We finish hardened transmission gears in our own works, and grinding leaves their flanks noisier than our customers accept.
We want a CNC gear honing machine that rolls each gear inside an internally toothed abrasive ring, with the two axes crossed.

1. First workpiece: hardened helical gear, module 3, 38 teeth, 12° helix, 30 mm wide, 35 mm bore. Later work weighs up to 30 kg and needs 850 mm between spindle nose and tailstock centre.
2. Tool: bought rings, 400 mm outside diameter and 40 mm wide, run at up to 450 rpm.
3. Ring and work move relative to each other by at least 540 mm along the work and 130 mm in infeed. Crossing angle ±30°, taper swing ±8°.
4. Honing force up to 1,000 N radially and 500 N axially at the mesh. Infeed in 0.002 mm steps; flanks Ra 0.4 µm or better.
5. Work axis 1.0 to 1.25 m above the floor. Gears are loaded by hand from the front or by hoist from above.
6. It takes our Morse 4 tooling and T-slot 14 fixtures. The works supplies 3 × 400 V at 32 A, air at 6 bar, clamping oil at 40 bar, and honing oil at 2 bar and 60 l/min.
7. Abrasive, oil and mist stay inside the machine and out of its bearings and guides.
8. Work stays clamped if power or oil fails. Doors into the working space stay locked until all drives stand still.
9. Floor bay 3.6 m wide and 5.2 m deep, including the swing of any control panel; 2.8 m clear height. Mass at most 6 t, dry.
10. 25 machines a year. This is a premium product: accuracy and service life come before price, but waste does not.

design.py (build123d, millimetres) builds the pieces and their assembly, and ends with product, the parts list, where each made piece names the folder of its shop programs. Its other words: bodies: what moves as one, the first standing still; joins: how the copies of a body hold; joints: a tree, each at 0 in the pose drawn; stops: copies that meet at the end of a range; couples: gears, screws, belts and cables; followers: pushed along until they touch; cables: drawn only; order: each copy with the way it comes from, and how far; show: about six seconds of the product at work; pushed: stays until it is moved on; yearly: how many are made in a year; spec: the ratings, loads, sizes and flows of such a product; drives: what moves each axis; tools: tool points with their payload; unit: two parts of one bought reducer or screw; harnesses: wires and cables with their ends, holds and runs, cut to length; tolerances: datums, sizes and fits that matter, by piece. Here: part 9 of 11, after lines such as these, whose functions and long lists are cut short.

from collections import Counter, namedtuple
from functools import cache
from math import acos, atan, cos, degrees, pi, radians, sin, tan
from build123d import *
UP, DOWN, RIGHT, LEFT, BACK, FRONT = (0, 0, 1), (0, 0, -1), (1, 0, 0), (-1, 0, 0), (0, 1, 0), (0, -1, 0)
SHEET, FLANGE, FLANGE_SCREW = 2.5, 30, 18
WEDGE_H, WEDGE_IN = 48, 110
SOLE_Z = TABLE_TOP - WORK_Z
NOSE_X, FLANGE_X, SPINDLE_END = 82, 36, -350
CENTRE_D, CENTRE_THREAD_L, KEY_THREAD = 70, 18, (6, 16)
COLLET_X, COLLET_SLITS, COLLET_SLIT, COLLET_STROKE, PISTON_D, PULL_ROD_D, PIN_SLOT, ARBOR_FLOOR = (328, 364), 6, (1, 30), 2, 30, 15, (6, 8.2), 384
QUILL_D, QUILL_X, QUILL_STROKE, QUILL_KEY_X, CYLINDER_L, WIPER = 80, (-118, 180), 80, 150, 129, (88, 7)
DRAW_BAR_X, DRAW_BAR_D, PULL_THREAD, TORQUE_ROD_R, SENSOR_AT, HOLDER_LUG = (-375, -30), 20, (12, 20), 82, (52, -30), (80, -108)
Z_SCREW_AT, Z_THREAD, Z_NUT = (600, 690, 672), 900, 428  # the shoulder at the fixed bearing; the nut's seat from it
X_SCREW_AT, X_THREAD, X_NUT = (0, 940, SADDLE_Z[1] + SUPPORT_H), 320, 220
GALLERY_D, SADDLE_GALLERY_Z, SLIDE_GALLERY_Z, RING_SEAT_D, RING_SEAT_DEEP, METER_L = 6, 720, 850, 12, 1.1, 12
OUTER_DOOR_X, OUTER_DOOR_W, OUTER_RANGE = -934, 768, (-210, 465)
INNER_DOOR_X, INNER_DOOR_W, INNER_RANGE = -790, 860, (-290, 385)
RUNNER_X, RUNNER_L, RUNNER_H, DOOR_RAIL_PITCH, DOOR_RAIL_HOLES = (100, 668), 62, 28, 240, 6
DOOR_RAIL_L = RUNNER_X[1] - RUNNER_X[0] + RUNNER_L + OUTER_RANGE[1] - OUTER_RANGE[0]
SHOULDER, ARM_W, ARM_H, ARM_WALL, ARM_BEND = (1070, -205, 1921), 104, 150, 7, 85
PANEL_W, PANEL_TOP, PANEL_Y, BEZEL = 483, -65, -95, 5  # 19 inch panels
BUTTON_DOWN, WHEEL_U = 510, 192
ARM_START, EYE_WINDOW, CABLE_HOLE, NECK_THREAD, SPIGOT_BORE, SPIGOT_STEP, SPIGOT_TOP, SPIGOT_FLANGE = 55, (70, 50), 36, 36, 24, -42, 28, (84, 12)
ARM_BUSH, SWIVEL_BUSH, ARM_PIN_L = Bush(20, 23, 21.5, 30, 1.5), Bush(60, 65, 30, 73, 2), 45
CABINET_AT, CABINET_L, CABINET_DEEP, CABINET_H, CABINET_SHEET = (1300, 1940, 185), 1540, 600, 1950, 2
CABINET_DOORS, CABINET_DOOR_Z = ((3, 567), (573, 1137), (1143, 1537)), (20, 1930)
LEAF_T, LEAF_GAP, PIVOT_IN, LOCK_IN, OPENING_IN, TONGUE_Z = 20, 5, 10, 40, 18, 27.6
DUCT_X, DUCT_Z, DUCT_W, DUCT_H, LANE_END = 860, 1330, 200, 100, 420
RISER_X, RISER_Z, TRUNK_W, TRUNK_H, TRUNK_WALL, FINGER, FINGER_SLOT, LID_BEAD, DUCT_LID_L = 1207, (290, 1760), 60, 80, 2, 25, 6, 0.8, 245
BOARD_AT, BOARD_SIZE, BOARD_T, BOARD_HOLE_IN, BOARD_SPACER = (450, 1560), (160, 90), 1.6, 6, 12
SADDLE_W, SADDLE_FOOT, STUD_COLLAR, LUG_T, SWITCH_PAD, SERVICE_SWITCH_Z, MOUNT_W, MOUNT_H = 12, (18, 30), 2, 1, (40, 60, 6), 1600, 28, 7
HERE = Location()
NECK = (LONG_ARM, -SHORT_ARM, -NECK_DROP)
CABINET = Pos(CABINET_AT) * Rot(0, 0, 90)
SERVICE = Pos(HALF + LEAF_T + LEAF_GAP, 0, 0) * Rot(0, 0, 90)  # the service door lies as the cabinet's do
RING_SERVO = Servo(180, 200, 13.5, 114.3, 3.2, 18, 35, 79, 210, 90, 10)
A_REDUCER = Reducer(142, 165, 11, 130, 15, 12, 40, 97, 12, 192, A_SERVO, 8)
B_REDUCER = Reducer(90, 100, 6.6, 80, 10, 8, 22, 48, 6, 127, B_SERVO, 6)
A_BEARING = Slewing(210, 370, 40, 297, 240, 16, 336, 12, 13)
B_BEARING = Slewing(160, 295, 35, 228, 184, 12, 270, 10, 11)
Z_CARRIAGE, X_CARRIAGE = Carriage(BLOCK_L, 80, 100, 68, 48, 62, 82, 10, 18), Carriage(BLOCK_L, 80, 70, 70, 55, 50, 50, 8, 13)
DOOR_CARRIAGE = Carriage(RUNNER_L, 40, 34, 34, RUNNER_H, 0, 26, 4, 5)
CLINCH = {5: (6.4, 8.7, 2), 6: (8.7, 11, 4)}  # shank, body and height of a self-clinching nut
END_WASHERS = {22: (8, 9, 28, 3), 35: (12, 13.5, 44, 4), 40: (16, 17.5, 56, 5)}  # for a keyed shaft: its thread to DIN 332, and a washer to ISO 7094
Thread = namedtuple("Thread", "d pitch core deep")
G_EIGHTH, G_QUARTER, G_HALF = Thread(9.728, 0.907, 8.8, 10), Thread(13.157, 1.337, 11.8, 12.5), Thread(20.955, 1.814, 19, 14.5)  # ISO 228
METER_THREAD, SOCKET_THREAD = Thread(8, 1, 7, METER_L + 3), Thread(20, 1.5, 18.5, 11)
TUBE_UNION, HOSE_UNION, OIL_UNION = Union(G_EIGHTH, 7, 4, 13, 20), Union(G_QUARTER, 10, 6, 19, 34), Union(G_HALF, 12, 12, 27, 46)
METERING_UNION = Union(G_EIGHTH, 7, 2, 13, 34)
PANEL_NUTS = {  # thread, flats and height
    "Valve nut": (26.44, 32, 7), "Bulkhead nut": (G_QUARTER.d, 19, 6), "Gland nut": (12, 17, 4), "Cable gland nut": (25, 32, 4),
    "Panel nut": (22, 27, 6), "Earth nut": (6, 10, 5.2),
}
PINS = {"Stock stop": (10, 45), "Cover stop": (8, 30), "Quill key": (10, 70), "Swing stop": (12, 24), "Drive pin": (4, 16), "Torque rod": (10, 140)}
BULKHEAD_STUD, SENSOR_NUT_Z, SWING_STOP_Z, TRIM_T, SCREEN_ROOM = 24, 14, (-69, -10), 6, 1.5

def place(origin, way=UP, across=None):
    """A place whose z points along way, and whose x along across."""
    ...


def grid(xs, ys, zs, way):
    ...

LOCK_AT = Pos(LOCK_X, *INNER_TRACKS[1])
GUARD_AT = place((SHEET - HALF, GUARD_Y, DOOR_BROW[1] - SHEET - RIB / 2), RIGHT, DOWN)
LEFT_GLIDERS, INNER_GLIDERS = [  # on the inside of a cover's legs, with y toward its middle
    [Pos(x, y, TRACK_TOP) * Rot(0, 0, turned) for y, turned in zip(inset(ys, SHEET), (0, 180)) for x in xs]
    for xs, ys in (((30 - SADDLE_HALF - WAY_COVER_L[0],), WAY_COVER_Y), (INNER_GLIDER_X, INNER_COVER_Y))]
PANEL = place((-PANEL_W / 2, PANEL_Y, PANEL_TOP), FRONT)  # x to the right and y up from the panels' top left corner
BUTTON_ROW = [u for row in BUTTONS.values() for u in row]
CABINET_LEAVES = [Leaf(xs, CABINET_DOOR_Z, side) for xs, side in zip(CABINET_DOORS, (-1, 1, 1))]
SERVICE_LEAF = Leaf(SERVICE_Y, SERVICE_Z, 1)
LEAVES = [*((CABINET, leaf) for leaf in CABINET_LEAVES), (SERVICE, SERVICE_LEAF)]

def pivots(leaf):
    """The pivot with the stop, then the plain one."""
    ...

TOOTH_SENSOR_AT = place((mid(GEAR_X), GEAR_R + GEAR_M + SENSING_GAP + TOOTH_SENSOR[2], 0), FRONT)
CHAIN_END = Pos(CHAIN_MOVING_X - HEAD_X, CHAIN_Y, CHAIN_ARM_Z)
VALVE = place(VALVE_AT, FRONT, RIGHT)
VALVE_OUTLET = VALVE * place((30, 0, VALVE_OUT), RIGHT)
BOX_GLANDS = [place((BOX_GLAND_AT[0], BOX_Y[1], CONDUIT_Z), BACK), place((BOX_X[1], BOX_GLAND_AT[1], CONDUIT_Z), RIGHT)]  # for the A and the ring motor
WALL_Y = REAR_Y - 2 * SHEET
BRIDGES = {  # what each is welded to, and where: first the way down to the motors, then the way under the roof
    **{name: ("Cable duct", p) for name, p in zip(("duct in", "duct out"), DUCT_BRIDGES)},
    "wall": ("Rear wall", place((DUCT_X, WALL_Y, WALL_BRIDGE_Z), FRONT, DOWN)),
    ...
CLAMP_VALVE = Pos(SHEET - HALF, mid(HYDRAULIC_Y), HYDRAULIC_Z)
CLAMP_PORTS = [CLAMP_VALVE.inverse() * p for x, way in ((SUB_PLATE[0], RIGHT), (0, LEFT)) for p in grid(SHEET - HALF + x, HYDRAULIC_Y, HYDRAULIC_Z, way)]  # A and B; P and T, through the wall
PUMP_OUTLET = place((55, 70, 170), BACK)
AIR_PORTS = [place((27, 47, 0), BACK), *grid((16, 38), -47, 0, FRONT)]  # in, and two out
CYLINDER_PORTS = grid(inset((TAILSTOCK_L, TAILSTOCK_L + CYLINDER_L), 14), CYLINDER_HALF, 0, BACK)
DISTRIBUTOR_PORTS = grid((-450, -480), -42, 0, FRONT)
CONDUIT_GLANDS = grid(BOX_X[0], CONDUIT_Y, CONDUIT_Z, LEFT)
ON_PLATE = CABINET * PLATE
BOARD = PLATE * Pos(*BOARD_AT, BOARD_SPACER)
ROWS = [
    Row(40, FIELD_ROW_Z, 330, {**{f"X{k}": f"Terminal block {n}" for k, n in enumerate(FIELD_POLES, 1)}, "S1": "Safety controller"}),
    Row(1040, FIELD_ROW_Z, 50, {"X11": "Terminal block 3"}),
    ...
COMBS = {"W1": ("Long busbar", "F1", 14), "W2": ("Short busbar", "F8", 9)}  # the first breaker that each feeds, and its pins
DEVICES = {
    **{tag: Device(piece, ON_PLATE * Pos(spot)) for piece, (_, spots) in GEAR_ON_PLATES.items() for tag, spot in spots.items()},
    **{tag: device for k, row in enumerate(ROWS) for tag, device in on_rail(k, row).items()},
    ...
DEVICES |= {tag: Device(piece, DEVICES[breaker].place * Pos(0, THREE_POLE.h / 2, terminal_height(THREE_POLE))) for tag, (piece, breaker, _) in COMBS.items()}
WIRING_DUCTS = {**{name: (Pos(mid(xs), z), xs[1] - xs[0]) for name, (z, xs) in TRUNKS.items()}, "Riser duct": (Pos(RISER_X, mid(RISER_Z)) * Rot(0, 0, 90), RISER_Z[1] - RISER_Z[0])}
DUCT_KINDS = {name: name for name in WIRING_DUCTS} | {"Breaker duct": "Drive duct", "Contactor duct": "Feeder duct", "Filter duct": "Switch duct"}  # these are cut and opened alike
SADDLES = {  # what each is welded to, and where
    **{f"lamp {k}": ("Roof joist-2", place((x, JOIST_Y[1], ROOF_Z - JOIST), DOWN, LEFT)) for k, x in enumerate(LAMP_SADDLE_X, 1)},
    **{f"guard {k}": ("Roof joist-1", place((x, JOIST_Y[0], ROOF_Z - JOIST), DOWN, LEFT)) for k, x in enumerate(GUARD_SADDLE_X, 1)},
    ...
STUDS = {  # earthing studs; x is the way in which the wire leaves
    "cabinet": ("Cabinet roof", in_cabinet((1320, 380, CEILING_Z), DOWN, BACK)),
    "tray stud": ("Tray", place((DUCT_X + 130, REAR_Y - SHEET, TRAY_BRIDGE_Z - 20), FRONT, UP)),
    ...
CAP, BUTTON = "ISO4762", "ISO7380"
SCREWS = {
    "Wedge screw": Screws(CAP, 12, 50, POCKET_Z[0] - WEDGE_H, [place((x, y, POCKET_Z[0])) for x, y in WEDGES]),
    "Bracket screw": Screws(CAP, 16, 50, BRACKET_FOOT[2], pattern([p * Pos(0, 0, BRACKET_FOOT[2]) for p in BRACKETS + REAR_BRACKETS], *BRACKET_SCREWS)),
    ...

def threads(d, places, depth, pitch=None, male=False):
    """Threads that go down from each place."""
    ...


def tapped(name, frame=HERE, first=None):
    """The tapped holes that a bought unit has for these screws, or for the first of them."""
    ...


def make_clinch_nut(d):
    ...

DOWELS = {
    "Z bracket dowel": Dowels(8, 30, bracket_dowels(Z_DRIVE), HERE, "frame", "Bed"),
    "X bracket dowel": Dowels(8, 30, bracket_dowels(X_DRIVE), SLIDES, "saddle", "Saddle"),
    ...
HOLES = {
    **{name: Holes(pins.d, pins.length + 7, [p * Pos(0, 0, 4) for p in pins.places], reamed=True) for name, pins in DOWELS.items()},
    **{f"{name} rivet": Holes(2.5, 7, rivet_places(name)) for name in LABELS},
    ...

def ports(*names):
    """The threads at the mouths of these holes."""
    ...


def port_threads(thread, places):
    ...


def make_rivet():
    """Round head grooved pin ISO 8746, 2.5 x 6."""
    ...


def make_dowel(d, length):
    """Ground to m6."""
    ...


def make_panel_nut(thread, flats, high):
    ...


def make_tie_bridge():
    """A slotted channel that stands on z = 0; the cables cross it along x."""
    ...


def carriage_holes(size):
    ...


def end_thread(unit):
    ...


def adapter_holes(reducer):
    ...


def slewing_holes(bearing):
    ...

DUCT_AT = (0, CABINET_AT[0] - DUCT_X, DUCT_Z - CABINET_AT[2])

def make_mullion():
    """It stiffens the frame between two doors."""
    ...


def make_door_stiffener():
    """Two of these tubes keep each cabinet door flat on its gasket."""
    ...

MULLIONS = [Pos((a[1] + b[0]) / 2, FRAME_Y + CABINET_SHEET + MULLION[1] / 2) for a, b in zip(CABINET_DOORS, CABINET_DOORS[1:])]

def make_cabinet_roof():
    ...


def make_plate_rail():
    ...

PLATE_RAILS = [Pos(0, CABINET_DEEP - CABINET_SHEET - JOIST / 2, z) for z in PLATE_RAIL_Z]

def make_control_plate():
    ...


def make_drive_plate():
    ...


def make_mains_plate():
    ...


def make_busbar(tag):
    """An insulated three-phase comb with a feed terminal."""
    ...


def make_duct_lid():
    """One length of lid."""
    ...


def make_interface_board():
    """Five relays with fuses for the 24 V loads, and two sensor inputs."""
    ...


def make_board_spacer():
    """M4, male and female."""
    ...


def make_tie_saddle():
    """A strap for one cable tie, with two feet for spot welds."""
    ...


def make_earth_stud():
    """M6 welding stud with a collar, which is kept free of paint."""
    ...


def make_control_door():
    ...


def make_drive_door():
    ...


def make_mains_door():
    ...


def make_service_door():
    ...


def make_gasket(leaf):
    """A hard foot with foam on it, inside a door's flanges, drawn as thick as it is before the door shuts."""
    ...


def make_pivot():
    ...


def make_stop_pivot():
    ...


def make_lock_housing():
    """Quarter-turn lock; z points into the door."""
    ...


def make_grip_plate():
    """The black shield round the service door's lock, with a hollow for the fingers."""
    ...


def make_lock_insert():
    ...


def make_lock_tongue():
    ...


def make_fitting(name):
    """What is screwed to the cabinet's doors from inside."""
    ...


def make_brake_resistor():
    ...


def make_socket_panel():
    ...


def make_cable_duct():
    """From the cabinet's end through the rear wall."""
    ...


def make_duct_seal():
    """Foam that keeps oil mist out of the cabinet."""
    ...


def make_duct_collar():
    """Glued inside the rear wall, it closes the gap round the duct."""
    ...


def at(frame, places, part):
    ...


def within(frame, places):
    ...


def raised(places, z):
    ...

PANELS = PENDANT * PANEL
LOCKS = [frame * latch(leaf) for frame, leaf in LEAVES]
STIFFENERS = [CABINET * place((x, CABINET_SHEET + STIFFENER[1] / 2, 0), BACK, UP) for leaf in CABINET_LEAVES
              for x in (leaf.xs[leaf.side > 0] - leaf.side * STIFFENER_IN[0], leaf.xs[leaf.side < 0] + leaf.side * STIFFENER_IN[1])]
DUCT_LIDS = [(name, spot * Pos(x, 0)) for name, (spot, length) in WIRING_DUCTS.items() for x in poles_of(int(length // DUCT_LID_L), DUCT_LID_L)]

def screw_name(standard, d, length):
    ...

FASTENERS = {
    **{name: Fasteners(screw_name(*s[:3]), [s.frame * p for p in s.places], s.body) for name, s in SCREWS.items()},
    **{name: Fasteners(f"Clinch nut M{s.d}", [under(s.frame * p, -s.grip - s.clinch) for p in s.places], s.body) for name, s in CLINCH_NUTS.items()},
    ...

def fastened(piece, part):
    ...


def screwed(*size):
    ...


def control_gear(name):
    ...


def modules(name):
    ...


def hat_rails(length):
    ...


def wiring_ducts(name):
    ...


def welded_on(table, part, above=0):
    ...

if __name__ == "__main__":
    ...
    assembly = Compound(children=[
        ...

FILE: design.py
        *at(CABINET, MULLIONS, make_mullion()),  # Mullion
        CABINET * make_cabinet_roof(),  # Cabinet roof-1
        CABINET * Pos(DUCT_AT) * make_cable_duct(),  # Cable duct-1
        HERE * make_duct_seal(),  # Duct seal-1
        place((DUCT_X, WALL_Y, DUCT_Z), FRONT) * make_duct_collar(),  # Duct collar-1
        *at(CABINET, PLATE_RAILS, make_plate_rail()),  # Plate rail
        CABINET * make_control_plate(),  # Control plate-1
        CABINET * make_drive_plate(),  # Drive plate-1
        CABINET * make_mains_plate(),  # Mains plate-1
        *control_gear("Feed drive"),  # Feed drive
        *control_gear("Spindle drive"),  # Spindle drive
        *control_gear("Control unit"),  # Control unit
        *control_gear("Power supply"),  # Power supply
        *control_gear("Line filter"),  # Line filter
        *control_gear("Main switch"),  # Main switch
        *control_gear("Transformer"),  # Transformer
        *control_gear("Earth bar"),  # Earth bar
        *hat_rails(50),  # Hat rail 50
        *hat_rails(200),  # Hat rail 200
        *hat_rails(330),  # Hat rail 330
        *hat_rails(400),  # Hat rail 400
        *modules("Breaker C25"),  # Breaker C25
        *modules("Breaker C16"),  # Breaker C16
        *modules("Breaker C10"),  # Breaker C10
        *modules("Breaker C6"),  # Breaker C6
        *modules("Breaker D6"),  # Breaker D6
        *modules("Socket breaker"),  # Socket breaker
        *modules("Contactor"),  # Contactor
        *modules("Safety controller"),  # Safety controller
        *modules("Circuit protector"),  # Circuit protector
        *modules("Terminal block 3"),  # Terminal block 3
        *modules("Terminal block 4"),  # Terminal block 4
        *modules("Terminal block 7"),  # Terminal block 7
        *modules("End clamp"),  # End clamp
        DEVICES["W1"].place * make_busbar("W1"),  # Long busbar-1
        DEVICES["W2"].place * make_busbar("W2"),  # Short busbar-1
        *wiring_ducts("Control duct"),  # Control duct
        *wiring_ducts("Drive duct"),  # Drive duct
        *wiring_ducts("Supply duct"),  # Supply duct
        *wiring_ducts("Switch duct"),  # Switch duct
        *wiring_ducts("Feeder duct"),  # Feeder duct
        *wiring_ducts("Riser duct"),  # Riser duct
        CABINET * BOARD * make_interface_board(),  # Interface board-1
        *at(CABINET, HOLES["Board spacer"].places, make_board_spacer()),  # Board spacer
        *at(ON_PLATE, [spot for _, spot in DUCT_LIDS], make_duct_lid()),  # Duct lid
        CABINET * make_brake_resistor(),  # Brake resistor-1
        CABINET * make_socket_panel(),  # Socket panel-1
        CABINET * make_control_door(),  # Control door-1
        CABINET * make_drive_door(),  # Drive door-1
        CABINET * make_mains_door(),  # Mains door-1
        CABINET * make_fitting("Supply indicator"),  # Supply indicator-1
        CABINET * make_fitting("Service socket"),  # Service socket-1
        CABINET * make_fitting("Laptop shelf"),  # Laptop shelf-1
        CABINET * make_fitting("Cooler"),  # Cooler-1
        CABINET * make_fitting("Drawing box"),  # Drawing box-1
        CABINET * make_fitting("Switch handle"),  # Switch handle-1
        SERVICE * make_service_door(),  # Service door-1
        *at(HERE, STIFFENERS, make_door_stiffener()),  # Door stiffener
        *at(CABINET, grid((0, CABINET_DOORS[1][0] - CABINET_DOORS[0][0]), 0, 0, UP), make_gasket(CABINET_LEAVES[0])),  # Wide gasket
        CABINET * make_gasket(CABINET_LEAVES[2]),  # Narrow gasket-1
        SERVICE * make_gasket(SERVICE_LEAF),  # Service gasket-1
        *at(HERE, [frame * pivots(leaf)[0] for frame, leaf in LEAVES], make_stop_pivot()),  # Stop pivot
        *at(HERE, [frame * pivots(leaf)[1] for frame, leaf in LEAVES], make_pivot()),  # Pivot
        *at(HERE, LOCKS, make_lock_housing()),  # Lock housing
        place(LOCKS[3].position, RIGHT) * make_grip_plate(),  # Grip plate-1
        *at(HERE, raised(LOCKS, CABINET_SHEET) + within(PANELS, grid(BUTTON_ROW, -BUTTON_DOWN, -BEZEL - 3, DOWN)), make_panel_nut(*PANEL_NUTS["Panel nut"])),  # Panel nut
        *at(HERE, LOCKS, make_lock_insert()),  # Lock insert
        *at(HERE, LOCKS, make_lock_tongue()),  # Lock tongue
        *welded_on(BRIDGES, make_tie_bridge()),  # Tie bridge
        *welded_on(SADDLES, make_tie_saddle()),  # Tie saddle
        *welded_on(STUDS, make_earth_stud()),  # Earth stud
        *welded_on(STUDS, make_panel_nut(*PANEL_NUTS["Earth nut"]), STUD_COLLAR + LUG_T),  # Earth nut
        *screwed(CAP, 4, 16),  # Cap screw M4x16
        *screwed(CAP, 5, 16),  # Cap screw M5x16
        *screwed(CAP, 6, 16),  # Cap screw M6x16
        *screwed(CAP, 6, 30),  # Cap screw M6x30
        *screwed(CAP, 6, 40),  # Cap screw M6x40
        *screwed(CAP, 6, 100),  # Cap screw M6x100
        *screwed(CAP, 6, 140),  # Cap screw M6x140
        *screwed(CAP, 8, 20),  # Cap screw M8x20
        *screwed(CAP, 8, 25),  # Cap screw M8x25
        *screwed(CAP, 8, 35),  # Cap screw M8x35
        *screwed(CAP, 10, 30),  # Cap screw M10x30
        *screwed(CAP, 10, 50),  # Cap screw M10x50
        *screwed(CAP, 10, 90),  # Cap screw M10x90
        *screwed(CAP, 12, 30),  # Cap screw M12x30
        *screwed(CAP, 12, 50),  # Cap screw M12x50
        *screwed(CAP, 12, 80),  # Cap screw M12x80
        *screwed(CAP, 12, 150),  # Cap screw M12x150
        *screwed(CAP, 16, 40),  # Cap screw M16x40
        *screwed(CAP, 16, 50),  # Cap screw M16x50
        *screwed(BUTTON, 4, 6),  # Button screw M4x6
        *screwed(BUTTON, 4, 10),  # Button screw M4x10
        *screwed(BUTTON, 5, 6),  # Button screw M5x6
        *screwed(BUTTON, 5, 12),  # Button screw M5x12
        *screwed(BUTTON, 6, 10),  # Button screw M6x10
        *fastened("Clinch nut M5", make_clinch_nut(5)),  # Clinch nut M5
        *fastened("Clinch nut M6", make_clinch_nut(6)),  # Clinch nut M6
        *fastened("Dowel 8x30", make_dowel(8, 30)),  # Dowel 8x30
        *fastened("Dowel 10x45", make_dowel(10, 45)),  # Dowel 10x45
        *fastened("Label rivet", make_rivet()),  # Label rivet
    ])


# ---------------------------------------------------------------- the product

GREY, WHITE, BEIGE, RED, DARK = "#c6c6c2 paint", "#e2e1da paint", "#c9c6b2 paint", "#c0281e paint", "#2b2d2f paint"
BLACKENED, GROUND, BLACK_PLASTIC = "blackened steel", "ground steel", "black plastic"
SHEET_STEEL, MILD, C45, ALLOY, IRON, ALUMINIUM = "steel DC01", "mild steel S235", "steel C45", "alloy steel 42CrMo4", "cast iron GJL-300", "aluminium 6061-T6"


def made(material, finish, *names, **more):
    return {name: {"folder": name.lower().replace(" ", "_").replace("-", "_"), "material": material, "finish": finish, **more} for name in names}


def bought(what, material, finish, grams, **more):
    """One unit; grams gives the mass of each of its pieces."""
    return {name: {"bought": what, "material": material, "finish": finish, "grams": g, **more} for name, g in grams.items()}


def along(x, way):
    return [place((x, 0, 0), way)]


PIECES = {
    **made(IRON, GREY, "Bed"),
    **made(IRON, "#4a4038 steel", "Table"),
    **made("ductile iron GJS-600", "steel", "A shaft"),
    **made(IRON, WHITE, "Turntable", "Swivel housing", "Motor bracket", "B stand"),
    **made(IRON, WHITE, "Head housing", threads=ports("Gear feed", "Gear drain")),
    **made(IRON, WHITE, "Saddle", threads=ports("Saddle gallery", "Saddle cross way", "Z feed", "Z nut feed")),
    **made(IRON, WHITE, "Cross slide", threads=ports("Slide gallery", "Slide cross way", "X feed", "X nut feed")),
    **made(IRON, WHITE, "Headstock", threads=ports("Spindle socket", "Jacket port")),
    **made(IRON, WHITE, "Tailstock", threads=ports("Quill nipple") + ports("Quill vent")),
    **made("structural steel S355", RED, "Lifting bracket", "Rear lifting bracket", "Bracket foot", "Bracket head", "Bracket spool"),
    **made(MILD, WHITE, "Chain arm", "Chain gusset", "Stand-off"),
    **made("rubber PU", "#b8862d rubber", "Stop pad", "Door pad"),
    **made(SHEET_STEEL, GREY, "Tray", "Sump", "Way rim", "Left tray side", "Right tray side", "Left skirt", "Right skirt", "Left base side", "Right base side", "Left base front", "Right base front", "Base back", "Drain hatch", "Base cover", "Chain shelf", "Tie bridge", "Tie saddle"),
    **made(SHEET_STEEL, GREY, "Left front wall", "Right front wall", "Left side wall", "Right side wall", "Rear wall", "Rear hatch", "Rear trough", "Side trough", "Roof", "Hood", "Hood rib"),
    **made(SHEET_STEEL, GREY, "Outer door", "Inner door", "Outer door rib", "Inner door rib", "Service door"),
    **made("stainless steel 304", "stainless", "Left way cover", "Right way cover", "Inner way cover", "Saddle skirt", "Rail hood", "Slide lid"),
    **made(MILD, GREY, "Outrigger foot", "Long outrigger", "Short outrigger", "Lock bracket"),
    **made(MILD, "steel", "Cover track"),
    **made(MILD, BEIGE, "Door stiffener"),
    **made(MILD, BLACKENED, "Sensor arm", "Sensor slide"),
    **made(MILD, GREY, "Pane frame", "Pane rim"),
    **made(ALLOY, GROUND, "Collet", "Thrust ring"),
    **made(ALLOY, "steel", "Pull rod", threads=threads(PULL_THREAD[0], along(DRAW_BAR_X[1] - PULL_THREAD[1], LEFT), PULL_THREAD[1] - 3.5, male=True)),
    **bought("glider for way covers 40 x 24, with an M5 insert", "acetal (POM)", "white plastic", {"Glider": 40}, threads=tapped("Left glider screw", LEFT_GLIDERS[0], 1)),
    **bought("wiper bar for way covers 10 x 18, 819 long, with M4 inserts", "acetal (POM)", BLACK_PLASTIC, {"Cover wiper": 210}, threads=tapped("Wiper screw")),
    **bought("shaft seal 90 x 110 x 8, FKM", "rubber FKM", "black rubber", {"Nose seal": 50}),
    **bought("shaft seal 65 x 80 x 7, FKM", "rubber FKM", "black rubber", {"Rear seal": 25}),
    **bought("O-ring 175 x 3, FKM", "rubber FKM", "black rubber", {"Jacket seal": 7}),
    **bought("O-ring 177 x 3, FKM", "rubber FKM", "black rubber", {"Rear jacket seal": 7}),
    **bought("O-ring 42 x 3, FKM", "rubber FKM", "black rubber", {"Lid seal": 2}),
    **bought("gear tooth sensor 30 x 20 x 12, 24 V, 20 kHz, IP68, with cable tube and lead", "stainless steel 304", "stainless", {"Tooth sensor": 40}, threads=tapped("Tooth sensor screw", TOOTH_SENSOR_AT)),
    **made(MILD, GREY, "Door sill", "Roof beam", "Roof joist", "Arm backing", "Drain pipe", "Drain stub", "Pivot", "Stop pivot", "Switch pad"),
    **made("FR4", "green", "Interface board"),
    **made(MILD, WHITE, "Door handle", "Apron strip", "Pinion cap"),
    **made(SHEET_STEEL, BEIGE, "Cabinet floor", "Cabinet shell", "Cabinet frame", "Cabinet roof", "Control door", "Drive door", "Mains door"),
    **made(MILD, BEIGE, "Mullion", "Plate rail", "Cable duct"),
    **made(MILD, DARK, "Plinth side", "Plinth end"),
    **made("galvanised steel DX51D", "zinc steel", "Control plate", "Drive plate", "Mains plate"),
    **made("pine", "pine", "Skid"),
    **made("PC", "clear", "Door pane"),
    **made("acrylic", "#15171a plastic", "Sight window"),
    **made("rubber", "#1f3d34 rubber", "Apron"),
    **made("rubber NBR", "black rubber", "Duct collar"),
    **made("foam", "black rubber", "Duct seal"),  # closed-cell NBR
    **made("aluminium 5052-H32", "#b9ab7c paint", "Name strip"),
    **made("aluminium 5052-H32", "aluminium", "Rating plate", "Stock label", "Swivel label", "Corner label", "Button strip"),
    **made("stainless steel 430", "stainless", "Table scale"),
    **made("brass C260", "brass", "Head label"),
    **made(C45, BLACKENED, "Ring spacer", "Clamp ring", "Left head cover", "Right head cover", "Pinion cover", "Rail stop", "Door stop"),
    **made(MILD, BLACKENED, "Oil block", threads=ports("Oil inlet")),
    **made(C45, BLACKENED, "Manifold", threads=ports("Manifold inlet", "Manifold riser")),
    **made(C45, BLACKENED, "Flinger", "Lid", "Sensor bar", "Rack", "Crank pinion", "Slot bar"),
    **made(C45, "steel", "Nose cap", "Bearing cartridge", "Rear cap", "Ring shim", "Idler stud", "Idler sleeve", "Inner spacer", "Outer spacer", "Door tongue"),
    **made(C45, "steel", "Swivel spigot", threads=threads(NECK_THREAD, [Pos(0, 0, SPIGOT_TOP)], SPIGOT_TOP - 4, 2, True)),
    **made(C45, BLACKENED, "Sensor holder", threads=threads(12, [Pos(*SENSOR_AT, SOLE_Z + 21)], 16, 1)),
    **made(ALLOY, GROUND, "Ring carrier", "Idler", "Ring pinion", "B sector", "Counter sector", "B pinion", "Chuck flange", "Quill"),
    **made(ALLOY, "steel", "Draw bar", threads=threads(16, along(DRAW_BAR_X[0], LEFT), 19, male=True) + threads(PULL_THREAD[0], along(DRAW_BAR_X[1], RIGHT), PULL_THREAD[1] + 4)),
    **made("case-hardening steel 16MnCr5", GROUND, "Spindle", "Arbor"),
    **made(MILD, "#5a4638 steel", "Oil pipe"),
    **made(ALUMINIUM, WHITE, "Shoulder bracket", "Collar", "Pendant post", "Bar clamp"),
    **made("aluminium A356", WHITE, "Arm", threads=threads(NECK_THREAD, [place(NECK, DOWN)], 12 + 3 * ARM_WALL, 2)),
    **made("aluminium A356", WHITE, "Pendant frame"),
    **made("aluminium 5052-H32", WHITE, "Pendant shell", "Pendant back"),
    **made("aluminium 5052-H32", "#151515 paint", "Front plate"),
    **made(ALUMINIUM, "#b3262c paint", "Bar"),
    **{screw_name(*s[:3]): {"bought": f"{s.standard} M{s.d}x{s.length}"} for s in SCREWS.values()},
    **{name: {"bought": f"ISO2338 {size}"} for name, size in {"Swing stop": "12x24", "Arm pin": "20x45", "Drive pin": "4x16"}.items()},
    **{FASTENERS[name].piece: {"bought": f"ISO2338 {pins.d}x{pins.length}"} for name, pins in DOWELS.items()},
    **{f"Clinch nut M{d}": {"bought": f"CLINCH M{d}"} for d in CLINCH},
    **bought("round head grooved pin ISO 8746, 2.5 x 6", MILD, "nickel", {"Label rivet": 0.4}),
    **{name: {"bought": "washer ISO 7094, {1} x {2} x {3}".format(*END_WASHERS[unit.shaft]), "material": MILD, "finish": "zinc steel", "grams": g} for name, unit, g in (
        ("B pinion washer", B_REDUCER, 13), ("Ring pinion washer", RING_SERVO, 43), ("A hub washer", A_REDUCER, 87))},
    "Feed seal": {"bought": "ORING 9x1.5", "material": "rubber NBR"},
    **bought("drag chain 35 x 125 inside, R 150, travel 600", "PA6-GF30", BLACK_PLASTIC, {"Energy chain": 1900}),
    **bought("drag chain 35 x 125 inside, R 150, travel 600", "PA6-GF30", BLACK_PLASTIC, {"Chain end": 180}, threads=tapped("Chain end screw", CHAIN_END)),
    **bought("solenoid angle valve G3/4 to G1/2 for a panel, 24 V 8 W, 10 bar, FKM", "brass", "brass", {"Oil valve": 1500}, threads=port_threads(G_HALF, [VALVE.inverse() * VALVE_OUTLET]) + threads(26.44, [Pos(0, 0, SHEET)], 30, 1.814, True)),

    **{name: {"bought": what, "material": stuff, "finish": finish, "grams": g, "threads": threads(thread.d, [HERE], long, thread.pitch, True)} for name, (what, stuff, finish, g, thread, long) in {
        "Oil union": ("hose fitting G1/2 for a DN16 hose", MILD, "zinc steel", 140, G_HALF, OIL_UNION.stud), "Hose union": ("hose fitting G1/4 for a DN6 hose, 250 bar", MILD, "zinc steel", 55, G_QUARTER, HOSE_UNION.stud),
        "Tube union": ("compression fitting G1/8 for a 6 tube, 40 bar", "brass", "brass", 18, G_EIGHTH, TUBE_UNION.stud), "Banjo screw": ("hollow screw G1/4 for a banjo, 100 bar", "brass", "brass", 35, G_QUARTER, HOSE_UNION.stud),
        "Bulkhead": ("bulkhead fitting G1/4 for a DN6 hose, 250 bar", MILD, "zinc steel", 70, G_QUARTER, 24), "Screw plug": ("screw plug DIN 908, G1/8, with seal", MILD, "zinc steel", 7, G_EIGHTH, 8),
        "Metering unit": ("screw-in metering unit M8 x 1, 0.1 cm3", "brass", "brass", 4, METER_THREAD, METER_L), "Grease nipple": ("grease nipple DIN 71412 A, G1/8", MILD, "zinc steel", 8, G_EIGHTH, 6),
        "Breather": ("sintered breather G1/8", "brass", "brass", 7, G_EIGHTH, 6), "Overflow valve": ("drain fitting G1/8 with duckbill valve, FKM", "brass", "brass", 7, G_EIGHTH, 8),
        "Metering union": ("metering unit G1/8 for a 6 tube, 0.6 cm3", "brass", "brass", 30, G_EIGHTH, METERING_UNION.stud),
        "Tray gland": ("sealing gland M12 for a 6 tube, IP68", "brass", "nickel", 18, Thread(12, 1.5, 0, 0), 9), "Conduit gland": ("conduit fitting M40 for a 40 conduit, IP66", "PA6", BLACK_PLASTIC, 50, Thread(40, 1.5, 0, 0), 9),
        "Cable gland": ("cable gland M25 with an insert for 8.5 and 7, IP68", "brass", "nickel", 60, Thread(25, 1.5, 0, 0), 9), "Box gland": ("cable gland M25 with an insert for 10 and 7, IP68", "brass", "nickel", 60, Thread(25, 1.5, 0, 0), 9),
        "Supply gland": ("cable gland M25 for 13 to 18, IP68", "brass", "nickel", 60, Thread(25, 1.5, 0, 0), 9), "Services gland": ("cable gland M25 with an insert for three of 5, IP68", "brass", "nickel", 60, Thread(25, 1.5, 0, 0), 9),
        "Power socket": ("M23 receptacle, 6 pins, on an M20 stud", "zinc", "nickel", 60, SOCKET_THREAD, 9), "Encoder socket": ("M17 receptacle, 12 pins, on an M20 stud", "zinc", "nickel", 45, SOCKET_THREAD, 9)}.items()},
    **{name: {"bought": f"panel nut {size}", "material": "brass", "finish": "nickel", "grams": g, "threads": threads(d, [Pos(0, 0, h)], h, pitch)} for name, (size, d, pitch, h, g) in {
        "Valve nut": ("G3/4", 26.44, 1.814, 7, 20), "Bulkhead nut": ("G1/4", G_QUARTER.d, G_QUARTER.pitch, 6, 9), "Gland nut": ("M12 x 1.5", 12, 1.5, 4, 3), "Cable gland nut": ("M25 x 1.5", 25, 1.5, 4, 11)}.items()},
    **bought("tube clip for a 6 tube", MILD, "zinc steel", {"Tube clip": 7}),
    **bought("banjo elbow 13 with sealing edges, for a DN6 hose, 100 bar", "brass", "brass", {"Manifold elbow": 45}),
    **bought("pipe clamp DIN 3015 for 40", "PP", "#3a3c3e plastic", {"Conduit clamp": 65}),
    **bought("pipe clamp DIN 3015 for 22", "PP", "#3a3c3e plastic", {"Hose clamp": 35}),
    **bought("wiper ring 80 x 88 x 7, NBR", "rubber NBR", "black rubber", {"Quill wiper": 12}),
    **bought("gear wheel encoder, 384 teeth, 5 V", C45, "steel", {"Encoder ring": 580}),
    **bought("gear wheel encoder, 384 teeth, 5 V", "aluminium", "aluminium", {"Scanning head": 30}),
    **bought("parallel pin 10 m6 x 140", C45, GROUND, {"Torque rod": 86}),
    **bought("dowel pin ISO 8734, 8 x 32", "bearing steel", GROUND, {"Cross pin": 13}),
    **bought("workpiece: hardened helical gear, module 3, 38 teeth, 30 wide", "case-hardening steel 16MnCr5", "steel", {"Work gear": 2250}),
    **bought("toothed belt 30 wide, 860 long", "rubber", "black rubber", {"Black spare belt": 130}, prop=True),
    **bought("toothed belt 25 wide, 860 long", "rubber", "#9a9a96 rubber", {"Grey spare belt": 110}, prop=True),
    **bought("levelling wedge 115 x 100, 40 kN", "cast iron", "#5b4a35 paint", {"Levelling wedge": 3000}, threads=threads(12, [Pos(0, 0, WEDGE_H)], 24)),
    **bought("lubrication pump 2 l, 24 V, 30 W, with level switch", "PA6", "grey plastic", {"Lubrication pump": 2500}, threads=port_threads(G_EIGHTH, [PUMP_OUTLET])),
    **bought("air service unit G1/4 with dump valve, pressure switch, 5/2 valve, two pilot checks and throttles, 24 V", "aluminium", "aluminium", {"Air service unit": 950}, threads=port_threads(G_QUARTER, AIR_PORTS[:1]) + port_threads(G_EIGHTH, AIR_PORTS[1:])),
    **bought("hose coupling for tube 88.9, with clip", "aluminium", "#55585a paint", {"Drain coupling": 1200}),
    **bought("solenoid valve 4/2 NG6, spring return, 24 V 8 W, IP67, on a sub-plate G1/4, 100 bar", "cast iron", BLACKENED, {"Clamp valve": 3400},
             threads=port_threads(G_QUARTER, CLAMP_PORTS) + tapped("Clamp valve screw", CLAMP_VALVE)),
    **bought("machine lamp 24 V 18 W, tube 70 x 650, IP67", "glass", "white", {"Work lamp": 1600}),
    **bought("electrostatic oil mist filter 600 m3/h, 400 V 250 W", SHEET_STEEL, "#c4c3ba paint", {"Mist filter": 38000}, threads=tapped("Filter screw")),
    **bought("blanking plug 22", "TPE", BLACK_PLASTIC, {"Wall plug": 5}),
    **bought("cap plug 20", "rubber NBR", "#55524e plastic", {"Table plug": 2}),
    **bought("cap plug 32", "rubber NBR", BLACK_PLASTIC, {"Ledge plug": 5}),
    **bought("cap plug 40", "rubber NBR", BLACK_PLASTIC, {"Tailstock plug": 7}),
    **bought("safety switch with guard locking, 24 V, two channels", "PA6-GF30", "red plastic", {"Door lock": 500}, threads=tapped("Door lock screw", LOCK_AT)),
    **bought("slim safety switch with guard locking 1000 N, spring to lock, 24 V 5 W, two channels, with leads", "PA6-GF30", "red plastic", {"Guard lock": 160}, threads=tapped("Guard lock screw", GUARD_AT)),
    **bought("coded locking bolt for a safety switch", "stainless steel 304", "stainless", {"Guard bolt": 35}),
    **bought(f"profile rail and carriage 15, two holes, {DOOR_RAIL_L} long", "bearing steel", GROUND, {"Door rail": 1860}),
    **bought(f"profile rail and carriage 15, two holes, {DOOR_RAIL_L} long", "bearing steel", GROUND, {"Door runner": 180}, threads=threads(4, carriage_holes(DOOR_CARRIAGE), DOOR_CARRIAGE.deep)),
    **bought("profile rail and carriage 35, flanged, 1082 long, 49.5 kN", "bearing steel", GROUND, {"Z rail": 6820}),
    **bought("profile rail and carriage 35, flanged, 1082 long, 49.5 kN", "bearing steel", GROUND, {"Z carriage": 1560}, threads=threads(10, carriage_holes(Z_CARRIAGE), Z_CARRIAGE.deep)),
    **bought("profile rail and carriage 35, standard, 712 long, 49.5 kN", "bearing steel", GROUND, {"X rail": 4490}),
    **bought("profile rail and carriage 35, standard, 712 long, 49.5 kN", "bearing steel", GROUND, {"X carriage": 1450}, threads=threads(8, carriage_holes(X_CARRIAGE), X_CARRIAGE.deep)),
    **bought(f"ground ball screw 32 x 10 with flanged nut, thread {Z_THREAD}, 48 kN", "bearing steel", GROUND, {"Z screw": 5597}, threads=threads(25, [Pos(0, 0, -57)], 18, 1.5, True)),
    **bought(f"ground ball screw 32 x 10 with flanged nut, thread {Z_THREAD}, 48 kN", "bearing steel", GROUND, {"Z nut": 827}),
    **bought(f"ground ball screw 32 x 10 with flanged nut, thread {X_THREAD}, 48 kN", "bearing steel", GROUND, {"X screw": 2250}, threads=threads(25, [Pos(0, 0, -57)], 18, 1.5, True)),
    **bought(f"ground ball screw 32 x 10 with flanged nut, thread {X_THREAD}, 48 kN", "bearing steel", GROUND, {"X nut": 827}),
    **bought("fixed bearing block BK25 for a 32 screw", C45, BLACKENED, {"Fixed support": 1994, "Fixed support race": 227}),
    **bought("floating bearing block BF25 for a 32 screw", C45, BLACKENED, {"Free support": 1356, "Free support race": 50}),
    **{name: {"bought": f"lock nut M{d} x {pitch}", "material": stuff, "finish": "steel", "grams": g, "threads": threads(d, [Pos(0, 0, h)], h, pitch)} for name, (d, pitch, h, stuff, g) in {
        "Screw lock nut": (25, 1.5, 12, C45, 55), "Front lock nut": (80, 2, 18, C45, 390), "Lock nut M70": (70, 2, 18, C45, 300), "Panel nut": (22, 1.5, 6, "zinc", 12)}.items()},
    **bought("bellows coupling 60 N m, 66 x 83, clamp hubs 20 and 22", "aluminium", "aluminium", {"Coupling": 562}),
    **bought("servo motor 400 V, 1.5 kW, 7.2 N m, 2000 rpm, flange 130, with encoder", "steel", DARK, {"Feed motor": 6090, "Feed motor shaft": 430}),
    **bought("servo motor 400 V, 1.5 kW, 7.2 N m, 2000 rpm, flange 130, with encoder and brake", "steel", DARK, {"A motor": 7770, "A motor shaft": 430}),
    **bought("servo motor 400 V, 0.75 kW, 2.4 N m, 3000 rpm, flange 80, with encoder and brake", "steel", DARK, {"B motor": 2600, "B motor shaft": 280}),
    **bought("servo motor 400 V, 4.4 kW, 28 N m, 1500 rpm, flange 180, with encoder", "steel", DARK, {"Ring motor": 16720}),
    **bought("servo motor 400 V, 4.4 kW, 28 N m, 1500 rpm, flange 180, with encoder", "steel", DARK, {"Ring motor shaft": 1280}, threads=end_thread(RING_SERVO)),
    **bought("preloaded cycloidal gearbox 90 with clamp hub, no backlash, ratio 37, 130 N m", C45, "steel", {"B reducer": 3608}, threads=threads(6, adapter_holes(B_REDUCER), 22)),
    **bought("preloaded cycloidal gearbox 90 with clamp hub, no backlash, ratio 37, 130 N m", C45, "steel", {"B reducer hub": 230}),
    **bought("preloaded cycloidal gearbox 90 with clamp hub, no backlash, ratio 37, 130 N m", C45, "steel", {"B reducer shaft": 290}, threads=end_thread(B_REDUCER)),
    **bought("preloaded cycloidal gearbox 142 with clamp hub, no backlash, ratio 57, 540 N m", C45, "steel", {"A reducer": 14138}, threads=threads(8, adapter_holes(A_REDUCER), 22)),
    **bought("preloaded cycloidal gearbox 142 with clamp hub, no backlash, ratio 57, 540 N m", C45, "steel", {"A reducer hub": 600}),
    **bought("preloaded cycloidal gearbox 142 with clamp hub, no backlash, ratio 57, 540 N m", C45, "steel", {"A reducer shaft": 1800}, threads=end_thread(A_REDUCER)),
    **bought("bolted crossed roller bearing 160 x 295 x 35, static 173 kN", "bearing steel", BLACKENED, {"B bearing outer": 6546}),
    **bought("bolted crossed roller bearing 160 x 295 x 35, static 173 kN", "bearing steel", BLACKENED, {"B bearing inner": 4854}, threads=threads(10, slewing_holes(B_BEARING), B_BEARING.width)),
    **bought("bolted crossed roller bearing 210 x 370 x 40, static 281 kN", "bearing steel", BLACKENED, {"A bearing outer": 11000}),
    **bought("bolted crossed roller bearing 210 x 370 x 40, static 281 kN", "bearing steel", BLACKENED, {"A bearing inner": 9405}, threads=threads(12, slewing_holes(A_BEARING), A_BEARING.width)),
    **bought("thin section angular contact bearing 430 x 480 x 18", "bearing steel", GROUND, {"Ring bearing outer": 2000, "Ring bearing inner": 1900}),
    **bought("spindle bearing 7016 C P4, 80 x 125 x 22", "bearing steel", GROUND, {"Front bearing outer": 473, "Front bearing inner": 387}),
    **bought("cylindrical roller bearing N1014 SP, 70 x 110 x 20", "bearing steel", GROUND, {"Rear bearing outer": 330, "Rear bearing inner": 270}),
    **bought("double row angular contact bearing 3202, 15 x 35 x 15.9, sealed", "bearing steel", GROUND, {"Idler bearing outer": 40, "Idler bearing inner": 26}),
    **bought("shaft seal 430 x 454 x 7, FKM", "rubber", "black rubber", {"Ring seal": 190}),
    **bought("honing ring 400 x 40, module 3, 101 teeth, corundum in resin", "ceramic", "#b9a58c plastic", {"Honing ring": 4900}),
    **bought("junction box 270 x 200 x 110, IP66", "aluminium", "#cdbf9c paint", {"Junction box": 2400}, threads=threads(40, CONDUIT_GLANDS, 10, 1.5) + threads(25, BOX_GLANDS, 10, 1.5)),
    **bought("built-in spindle motor 180 x 120 with cooling jacket, 400 V, 30 N m, 3000 rpm", "electrical steel", "steel", {"Spindle stator": 11500, "Spindle rotor": 6300}),
    **bought("rotating clamp cylinder 25 cm2, 40 bar, with lock valves, distributor and stroke switch 24 V", C45, "steel", {"Clamp cylinder": 6300}, threads=threads(60, along(SPINDLE_END + 22, RIGHT), 22, 2)),
    **bought("rotating clamp cylinder 25 cm2, 40 bar, with lock valves, distributor and stroke switch 24 V", C45, "steel", {"Clamp piston": 200}, threads=threads(16, along(SPINDLE_END - COLLET_STROKE, RIGHT), 27)),
    **bought("rotating clamp cylinder 25 cm2, 40 bar, with lock valves, distributor and stroke switch 24 V", "aluminium", "aluminium", {"Distributor": 1100}, threads=port_threads(G_QUARTER, DISTRIBUTOR_PORTS)),
    **bought("diaphragm chuck 190 on a stem", C45, "chrome", {"Spare chuck": 15000}, prop=True),
    **bought("inductive sensor M12, 24 V, with lock nut", "brass", "nickel", {"Gap sensor": 35}, threads=threads(12, [Pos(0, 0, SENSOR_NUT_Z)], SENSOR_NUT_Z, 1, True)),
    **bought("live centre Morse 4, 60 degrees, with draw-off thread", C45, GROUND, {"Live centre": 1500}, threads=threads(CENTRE_D, along(QUILL_X[0] - 4, RIGHT), CENTRE_THREAD_L, 2, True)),
    **bought("live centre Morse 4, 60 degrees, with draw-off thread", C45, GROUND, {"Centre point": 200}),
    **bought("dowel pin ISO 8735, 10 x 70, with pulling thread M6", "bearing steel", GROUND, {"Quill key": 40}, threads=threads(KEY_THREAD[0], [Pos(0, 0, PINS["Quill key"][1])], KEY_THREAD[1])),
    **bought("compact air cylinder 63 x 80, 6 bar", "aluminium", "aluminium", {"Quill cylinder": 1380}, threads=port_threads(G_EIGHTH, CYLINDER_PORTS)),
    **bought("compact air cylinder 63 x 80, 6 bar", C45, "chrome", {"Piston rod": 250}, threads=threads(16, along(QUILL_X[1] - 20, LEFT), 20, male=True)),
    **bought("clamping lever M10 x 70", "zinc", BLACK_PLASTIC, {"Clamping lever": 190}, threads=threads(10, [HERE], 69.5, male=True)),
    **bought("shoulder screw ISO 7379, 16 x 40, M12", ALLOY, BLACKENED, {"Pinion screw": 115}, threads=threads(12, [HERE], 18, male=True)),
    **bought("pleated sleeve 104 x 150 for a bend", "foam rubber", "#9c8b7b cloth", {"Elbow boot": 150}),
    **{name: {"bought": "flanged plain bush {} x {} x {}, flange {}".format(*bush), "material": "acetal (POM)", "finish": "#55585a plastic", "grams": g} for name, bush, g in (
        ("Arm bush", ARM_BUSH, 9), ("Swivel bush", SWIVEL_BUSH, 24))},
    "Set screw": {"bought": "ISO4026 M5x6"},
    "Side screw": {"bought": "ISO4026 M8x16"},
    **bought("pleated sleeve 104 x 150, 310 long", "foam rubber", "#9c8b7b cloth", {"Long boot": 350}),
    **bought("edge trim 7.5 x 6, endless", "rubber", "black rubber", {"Pendant trim": 130}),
    **bought("disk drive 3.5 inch for a panel, 5 V", SHEET_STEEL, DARK, {"Disk drive": 450}),
    **bought("CNC control panel 12.1 inch, 483 x 310, 24 V", "aluminium", "#3b4044 plastic", {"Screen panel": 5200}, threads=tapped("Screen panel screw", PANEL)),
    **bought("CNC control panel 12.1 inch, 483 x 310, 24 V", "glass", "#0c0d0e plastic", {"Screen": 500}),
    **bought("CNC control panel 12.1 inch, 483 x 310, 24 V", "PC", "#b9bab6 plastic", {"Screen keys": 200}),
    **bought("machine control panel 483 x 155, 24 V, with emergency stop", "aluminium", "#3b4044 plastic", {"Machine panel": 1400, "Override dial": 15}),
    **bought("machine control panel 483 x 155, 24 V, with emergency stop", "PC", "#c9c8bc plastic", {"Machine keys": 80}),
    **bought("machine control panel 483 x 155, 24 V, with emergency stop", "PC", "#e8a817 plastic", {"Stop plate": 20}),
    **bought("machine control panel 483 x 155, 24 V, with emergency stop", "PC", "#e0391f plastic", {"Stop button": 25}),
    **bought("legend holder for a 22 button", "PA6", "#8d8f8c plastic", {"Legend plate": 2}),
    **{name: {"bought": f"{what} 22, 24 V", "material": "PA6", "finish": f"{colour} plastic", "grams": 45, "threads": threads(22, [HERE], 20, 1.5, True)} for name, (what, colour) in {
        "Yellow button": ("mushroom push button", "#e4d51c"), "Green button": ("green push button", "#17694a"), "Black button": ("black push button", "black"),
        "Red button": ("red push button", "#b51f27"), "Selector switch": ("selector switch", "black")}.items()},
    **bought("electronic hand wheel 60, 100 steps, 5 V", "aluminium", BLACK_PLASTIC, {"Hand wheel case": 140, "Hand wheel": 110}),
    **bought("servo drive 1.5 kW, 400 V, 5.4 A, 80 x 180 x 180, with safe torque off", "aluminium", "grey plastic", {"Feed drive": 2300}),
    **bought("servo drive 5 kW, 400 V, 17 A, 135 x 290 x 230, with safe torque off, brake chopper and fused DC link terminals", "aluminium", "grey plastic", {"Spindle drive": 5500}),
    **bought("CNC control unit for 6 axes with inputs and outputs, 24 V", SHEET_STEEL, "grey plastic", {"Control unit": 9000}),
    **bought("power supply 400 V to 24 V, 20 A", "aluminium", "aluminium", {"Power supply": 1600}),
    **bought("line filter 3 x 400 V, 36 A", "aluminium", "aluminium", {"Line filter": 6000}),
    **bought("main switch with breaker and door shaft, 3 x 400 V, 32 A", "PA6-GF30 V0", "grey plastic", {"Main switch": 1500}),
    **bought("isolating transformer 400 V to 230 V, 1600 VA", "electrical steel", "#4b5157 paint", {"Transformer": 19000}),
    **bought("earth bar with 19 screw terminals", "brass", "brass", {"Earth bar": 450}),
    **{name: {"bought": f"{what}, for a 35 rail", "material": "PA6-GF30 V0", "finish": f"{colour} plastic", "grams": g} for name, (what, colour, g) in {
        **{f"Breaker C{amps}": (f"miniature breaker C{amps}, three poles, 400 V, screw clamp terminals", "light grey", 360) for amps in (6, 10, 16, 25)},
        "Breaker D6": ("miniature breaker D6, two poles, 400 V", "light grey", 240), "Socket breaker": ("residual current breaker B4, 30 mA, two poles, 230 V", "light grey", 250),
        "Contactor": ("contactor 25 A, three poles and a mirror contact, coil 24 V DC with varistor", "dark grey", 530),
        "Safety controller": ("safety controller 24 V, 20 inputs, 8 outputs with delay", "yellow", 300), "Circuit protector": ("electronic fuse module 24 V, six channels of 1 to 6 A", "grey", 220),
        **{f"Terminal block {n}": (f"terminal block 6 mm2, {n} poles", "grey", 12 * n) for n in (3, 4, 7)}, "End clamp": ("end clamp with spring clip", "grey", 8)}.items()},
    **{name: {"bought": f"comb busbar 16 mm2, three phases, {pins} pins, with feed terminal", "material": "copper", "finish": "light grey plastic", "grams": 12 * pins} for name, _, pins in COMBS.values()},
    **{f"Hat rail {row.rail}": {"bought": f"top-hat rail 35 x 7.5, cut to {row.rail}", "material": "galvanised steel DX51D", "finish": "zinc steel", "grams": round(0.35 * row.rail)} for row in ROWS},
    **{name: {"bought": f"slotted wiring duct 60 x 80, cut to {length:g}", "material": "PVC", "finish": "#8b9094 plastic", "grams": round(0.5 * length)} for name, (_, length) in WIRING_DUCTS.items() if name in DUCT_KINDS.values()},
    **bought(f"lid for wiring duct 60, cut to {DUCT_LID_L - 1}", "PVC", "#8b9094 plastic", {"Duct lid": 42}),
    **bought("hexagon spacer M4 x 12, male and female", "brass", "nickel", {"Board spacer": 4}, threads=threads(4, [HERE], 6, male=True) + threads(4, [Pos(0, 0, BOARD_SPACER)], 8)),
    **bought("earthing stud M6 x 14 for stud welding", MILD, "copper", {"Earth stud": 5}, threads=threads(6, [Pos(0, 0, 14)], 14 - STUD_COLLAR, male=True)),
    "Earth nut": {"bought": "ISO4032 M6"},
    **bought("self-adhesive mount 28 x 28 for a cable tie", "PA6", BLACK_PLASTIC, {"Tie mount": 2}),
    **bought("brake resistor 1.5 kW, 39 ohms, in a louvred case", SHEET_STEEL, "#b8ae98 paint", {"Brake resistor": 5600}, threads=tapped("Resistor screw")),
    **bought("socket panel for the oil unit, 400 V 16 A", "aluminium", DARK, {"Socket panel": 1800}, threads=tapped("Socket panel screw")),
    **{name: {"bought": what, "material": stuff, "finish": finish, "grams": g, "threads": tapped(f"{name} screw")} for name, (what, stuff, finish, g) in {
        "Supply indicator": ("hour meter and supply lamp in a case, 24 V", "PC", "#77797a plastic", 350), "Service socket": ("service socket with flap, 230 V", "aluminium", "aluminium", 400),
        "Laptop shelf": ("folding cabinet shelf 330 x 410", SHEET_STEEL, BEIGE, 3200), "Cooler": ("slim cabinet cooling unit 1500 W, 385 x 1540 x 118, 230 V", SHEET_STEEL, BEIGE, 45000),
        "Drawing box": ("drawing pocket 280 x 500", SHEET_STEEL, "#b4b6b0 paint", 2600), "Switch handle": ("door handle for the main switch", "PA6", "#a8452c plastic", 250)}.items()},
    **{name: {"bought": f"door seal 12 x 25, NBR foam on a hard PVC foot, frame {size}", "material": "foam rubber", "finish": "black rubber", "grams": g} for name, (size, g) in {
        "Wide gasket": ("552 x 1898", 630), "Narrow gasket": ("382 x 1898", 586), "Service gasket": ("518 x 1208", 443)}.items()},
    **bought("oil-proof NBR glazing foam tape 28 x 2, adhesive on both sides, 3.1 m", "foam rubber", "black rubber", {"Pane seal": 45}),
    **bought("quarter-turn lock, square 7", "zinc", "chrome", {"Lock housing": 45}, threads=threads(22, [Pos(0, 0, LEAF_T)], LEAF_T, 1.5, True)),
    **bought("quarter-turn lock, square 7", "zinc", "chrome", {"Lock insert": 20}, threads=threads(5, [Pos(0, 0, TONGUE_Z + 2.8)], 14)),
    **bought("lock tongue 32", MILD, "zinc steel", {"Lock tongue": 16}),
    **bought("self-adhesive grip plate 36 x 140 for a quarter-turn lock", "PA6", BLACK_PLASTIC, {"Grip plate": 20}),
}

COUNTS = {
    **Counter(device.piece for device in DEVICES.values()),
    **Counter(f"Hat rail {row.rail}" for row in ROWS),
    **dict.fromkeys(("Lifting bracket", "Rear lifting bracket", "Long outrigger", "Rail hood", "Wall plug", "Roof joist", "Outer door rib", "Inner door rib", "Z rail", "X rail", "Pendant trim", "Bar", "Override dial"), 2),
    **dict.fromkeys(("Green button", "Black button", "Selector switch", "Arm pin", "Arm bush", "Breather", "Mullion", "Skid", "Plinth side", "Plinth end", "Plate rail"), 2),
    **dict.fromkeys(("Door rail", "Door stop", "Door pad", "Z carriage", "X carriage", "Pendant post", "Bar clamp", "Set screw"), 4),
    **dict.fromkeys(("Bracket foot", "Bracket head", "Bracket spool", "Short outrigger", "Cover track", "Side screw"), 4),
    **dict.fromkeys(("Corner label", "Manifold elbow", "Banjo screw", "Way rim", "Tailstock plug", "Conduit gland", "Conduit clamp", "Cable gland", "Box gland", "Guard bolt"), 2),
    **dict.fromkeys(("Tray gland", "Gland nut"), 3),
    "Tube clip": 8, "Cable gland nut": 4, "Board spacer": 4, "Tie saddle": len(SADDLES), "Earth stud": len(STUDS), "Earth nut": len(STUDS),
    "Duct lid": len(DUCT_LIDS), "Tie bridge": len(BRIDGES), "Levelling wedge": 6, "Table plug": 12, "Black spare belt": 3, "Legend plate": 8,
}


def fastener_copies(use):
    piece, uses = FASTENERS[use].piece, list(FASTENERS)
    before = sum(len(FASTENERS[other].places) for other in uses[:uses.index(use)] if FASTENERS[other].piece == piece)
    return [f"{piece}-{before + k + 1}" for k in range(len(FASTENERS[use].places))]


def copies(*names):
    """A piece's name, or a fastener's use, stands for all its copies."""
    of_piece = lambda name: [f"{name}-{k + 1}" for k in range(COUNTS.get(name, 1))]
    return [copy for name in names for copy in (fastener_copies(name) if name in FASTENERS else of_piece(name) if name in PIECES else [name])]


def some(name, *numbers):
    return [fastener_copies(name)[k - 1] if name in FASTENERS else f"{name}-{k}" for k in numbers]


def numbered(pieces):
    """The names of the copies in a list of pieces."""
    return [f"{piece}-{pieces[:k + 1].count(piece)}" for k, piece in enumerate(pieces)]


DEVICE_COPIES = dict(zip(DEVICES, numbered([device.piece for device in DEVICES.values()])))
RAIL_COPIES = numbered([f"Hat rail {row.rail}" for row in ROWS])
DUCT_COPIES = dict(zip(WIRING_DUCTS, numbered(list(DUCT_KINDS.values()))))
LID_COPIES = [(DUCT_COPIES[duct], lid) for (duct, _), lid in zip(DUCT_LIDS, copies("Duct lid"))]
WELDED_ON = [(f"{piece}-{k}", *spot) for piece, table in (("Tie bridge", BRIDGES), ("Tie saddle", SADDLES), ("Earth stud", STUDS)) for k, spot in enumerate(table.values(), 1)]


def carried_by(host):
    """Its saddles, earthing studs and their nuts."""
    return [copy for copy, on, _ in WELDED_ON if on == host] + [f"Earth nut-{k}" for k, (on, _) in enumerate(STUDS.values(), 1) if on == host]


def point(frame, at=(0, 0, 0)):
    return [round(v, 4) for v in (frame * Pos(at)).position]


def way_of(frame, way=UP):
    return [round(v, 6) + 0 for v in (frame * Pos(way)).position - frame.position]


def put(way, travel, *names):
    return [{"put": copies(*names), "from": list(way), "travel": travel}]


def first(*names):
    return [{"put": copies(*names)}]


def by_path(path, *names):
    return [{"put": copies(*names), "path": [list(move) for move in path]}]


def group(name, *steps):
    return [{"group": name, "steps": sum(steps, [])}]


def tighten(*names, only=None, then=()):
    """One step for each way from which these screws come; then: their further moves out of the machine."""
    steps = {}
    for name in names:
        s = SCREWS[name]
        for k, p in enumerate(s.places):
            if only is None or k in only:
                steps.setdefault((name, tuple(way_of(s.frame * p, (0, 0, s.length + 1)))), []).extend(some(name, k + 1))
    return [step for (_, move), screws in steps.items() for step in by_path([move, *then], *screws)]


def tighten_round(name, out):
    """Screws under an overhang, each from its own side."""
    s = SCREWS[name]
    centre = sum(((s.frame * p).position for p in s.places), Vector()) / len(s.places)
    return [step for k, p in enumerate(s.places) for step in tighten(name, only=[k], then=[[round(v, 3) for v in ((s.frame * p).position - centre).normalized() * out]])]


def runner_screws(name, door_x):
    """The lower ones come along the sill from the gap beside the hood."""
    return [step for k, x in enumerate(RUNNER_X) for step in tighten(name, only=(2 * k, 2 * k + 1), then=[(300 - door_x - x, 0, 0), (0, 0, 1500)])] + tighten(name, only=range(4, 8))


def rail_steps(*rails):
    """Door rails by number, with their screws and runners."""
    screws = [DOOR_RAIL_HOLES * (n - 1) + k for n in rails for k in range(DOOR_RAIL_HOLES)]
    off = lambda n, k: DOOR_RAIL_L - RUNNER_X[k] + RUNNER_X[0] + (OUTER_RANGE, INNER_RANGE)[n > 2][0] + RUNNER_L / 2
    runners = [step for n in rails for k in (0, 1) for step in by_path([(off(n, k), 0, 0), (0, 0, 100)], f"Door runner-{2 * n - 1 + k}")]
    return [*put(UP, 100, *some("Door rail", *rails)), *tighten("Door rail screw", only=screws), *runners]


def hinge(name, on, moves, frame, way=UP, **more):
    return {"name": name, "type": "hinge", "on": on, "moves": moves, "at": point(frame), "axis": way_of(frame, way), **more}


def slide(name, on, moves, at, way, span, **more):
    return {"name": name, "type": "slide", "on": on, "moves": moves, "at": list(at), "axis": list(way), "range": list(span), **more}


def joined(kind, *pairs):
    return [[a, b, kind] for one, other in pairs for a in copies(one) for b in copies(other)]


def stiffeners(k):
    return some("Door stiffener", 2 * k + 1, 2 * k + 2) if k < len(CABINET_LEAVES) else []


LIFTING_ARMS, OUTRIGGER_ARMS = copies("Lifting bracket", "Rear lifting bracket"), copies("Long outrigger", "Short outrigger")
DOORS = ("cabinet door 1", "cabinet door 2", "cabinet door 3", "service door")
DOOR_LEAVES = [(f"{door} door", f"{kind} gasket-{k}") for door, kind, k in (("Control", "Wide", 1), ("Drive", "Wide", 2), ("Mains", "Narrow", 1), ("Service", "Service", 1))]
BUTTON_NAMES = ("Yellow button", "Green button", "Black button", "Red button", "Selector switch")
BUTTON_NUTS = some("Panel nut", *range(len(LOCKS) + 1, len(LOCKS) + len(BUTTON_ROW) + 1))
BODIES = {
    "frame": ["Bed"],
    "outer door": ["Outer door", "Outer door rib", "Guard bolt-1", "Pane seal-1", "Door pane-1", "Pane frame-1", "Pane rim-1", *some("Door runner", 1, 2, 3, 4)],
    "inner door": ["Inner door", "Inner door rib", "Pane seal-2", "Door pane-2", "Pane frame-2", "Pane rim-2", "Door handle", "Door tongue", *some("Door runner", 5, 6, 7, 8)],
    "z screw": ["Z screw", "Fixed support race-1", "Free support race", "Screw lock nut-1", "Coupling-1", "Feed motor shaft-1"],
    "saddle": ["Saddle", "Saddle skirt", "Left way cover", "Right way cover", "Z carriage", "Z nut", "X rail", *some("Rail stop", 5, 6, 7, 8), *some("Stop pad", 5, 6, 7, 8), "Fixed support-2", "Motor bracket-2", "Feed motor-2",
               "Cover wiper", *some("Glider", 1, 2), "Chain arm", "Chain gusset", "Chain end", *some("Tube union", 2, 3), "Screw plug-1", *some("Metering unit", 1, 2, 3, 4, 5), *some("Feed seal", 1, 2, 3, 4)],
    "way cover": ["Inner way cover", *some("Glider", 3, 4, 5, 6)],
    "x screw": ["X screw", "Fixed support race-2", "Screw lock nut-2", "Coupling-2", "Feed motor shaft-2"],
    "cross slide": ["Cross slide", "X carriage", "X nut", "Apron", "Apron strip", "B bearing outer", "B stand", "B reducer", "B motor",
                    "Slide lid", "Rail hood", *some("Tube union", 4, 9), "Screw plug-2", *some("Metering unit", 6, 7, 8, 9, 10), *some("Feed seal", 5, 6, 7, 8)],
    "b pinion": ["B pinion", "B pinion washer", "B reducer shaft"],
    "b motor": ["B reducer hub", "B motor shaft"],
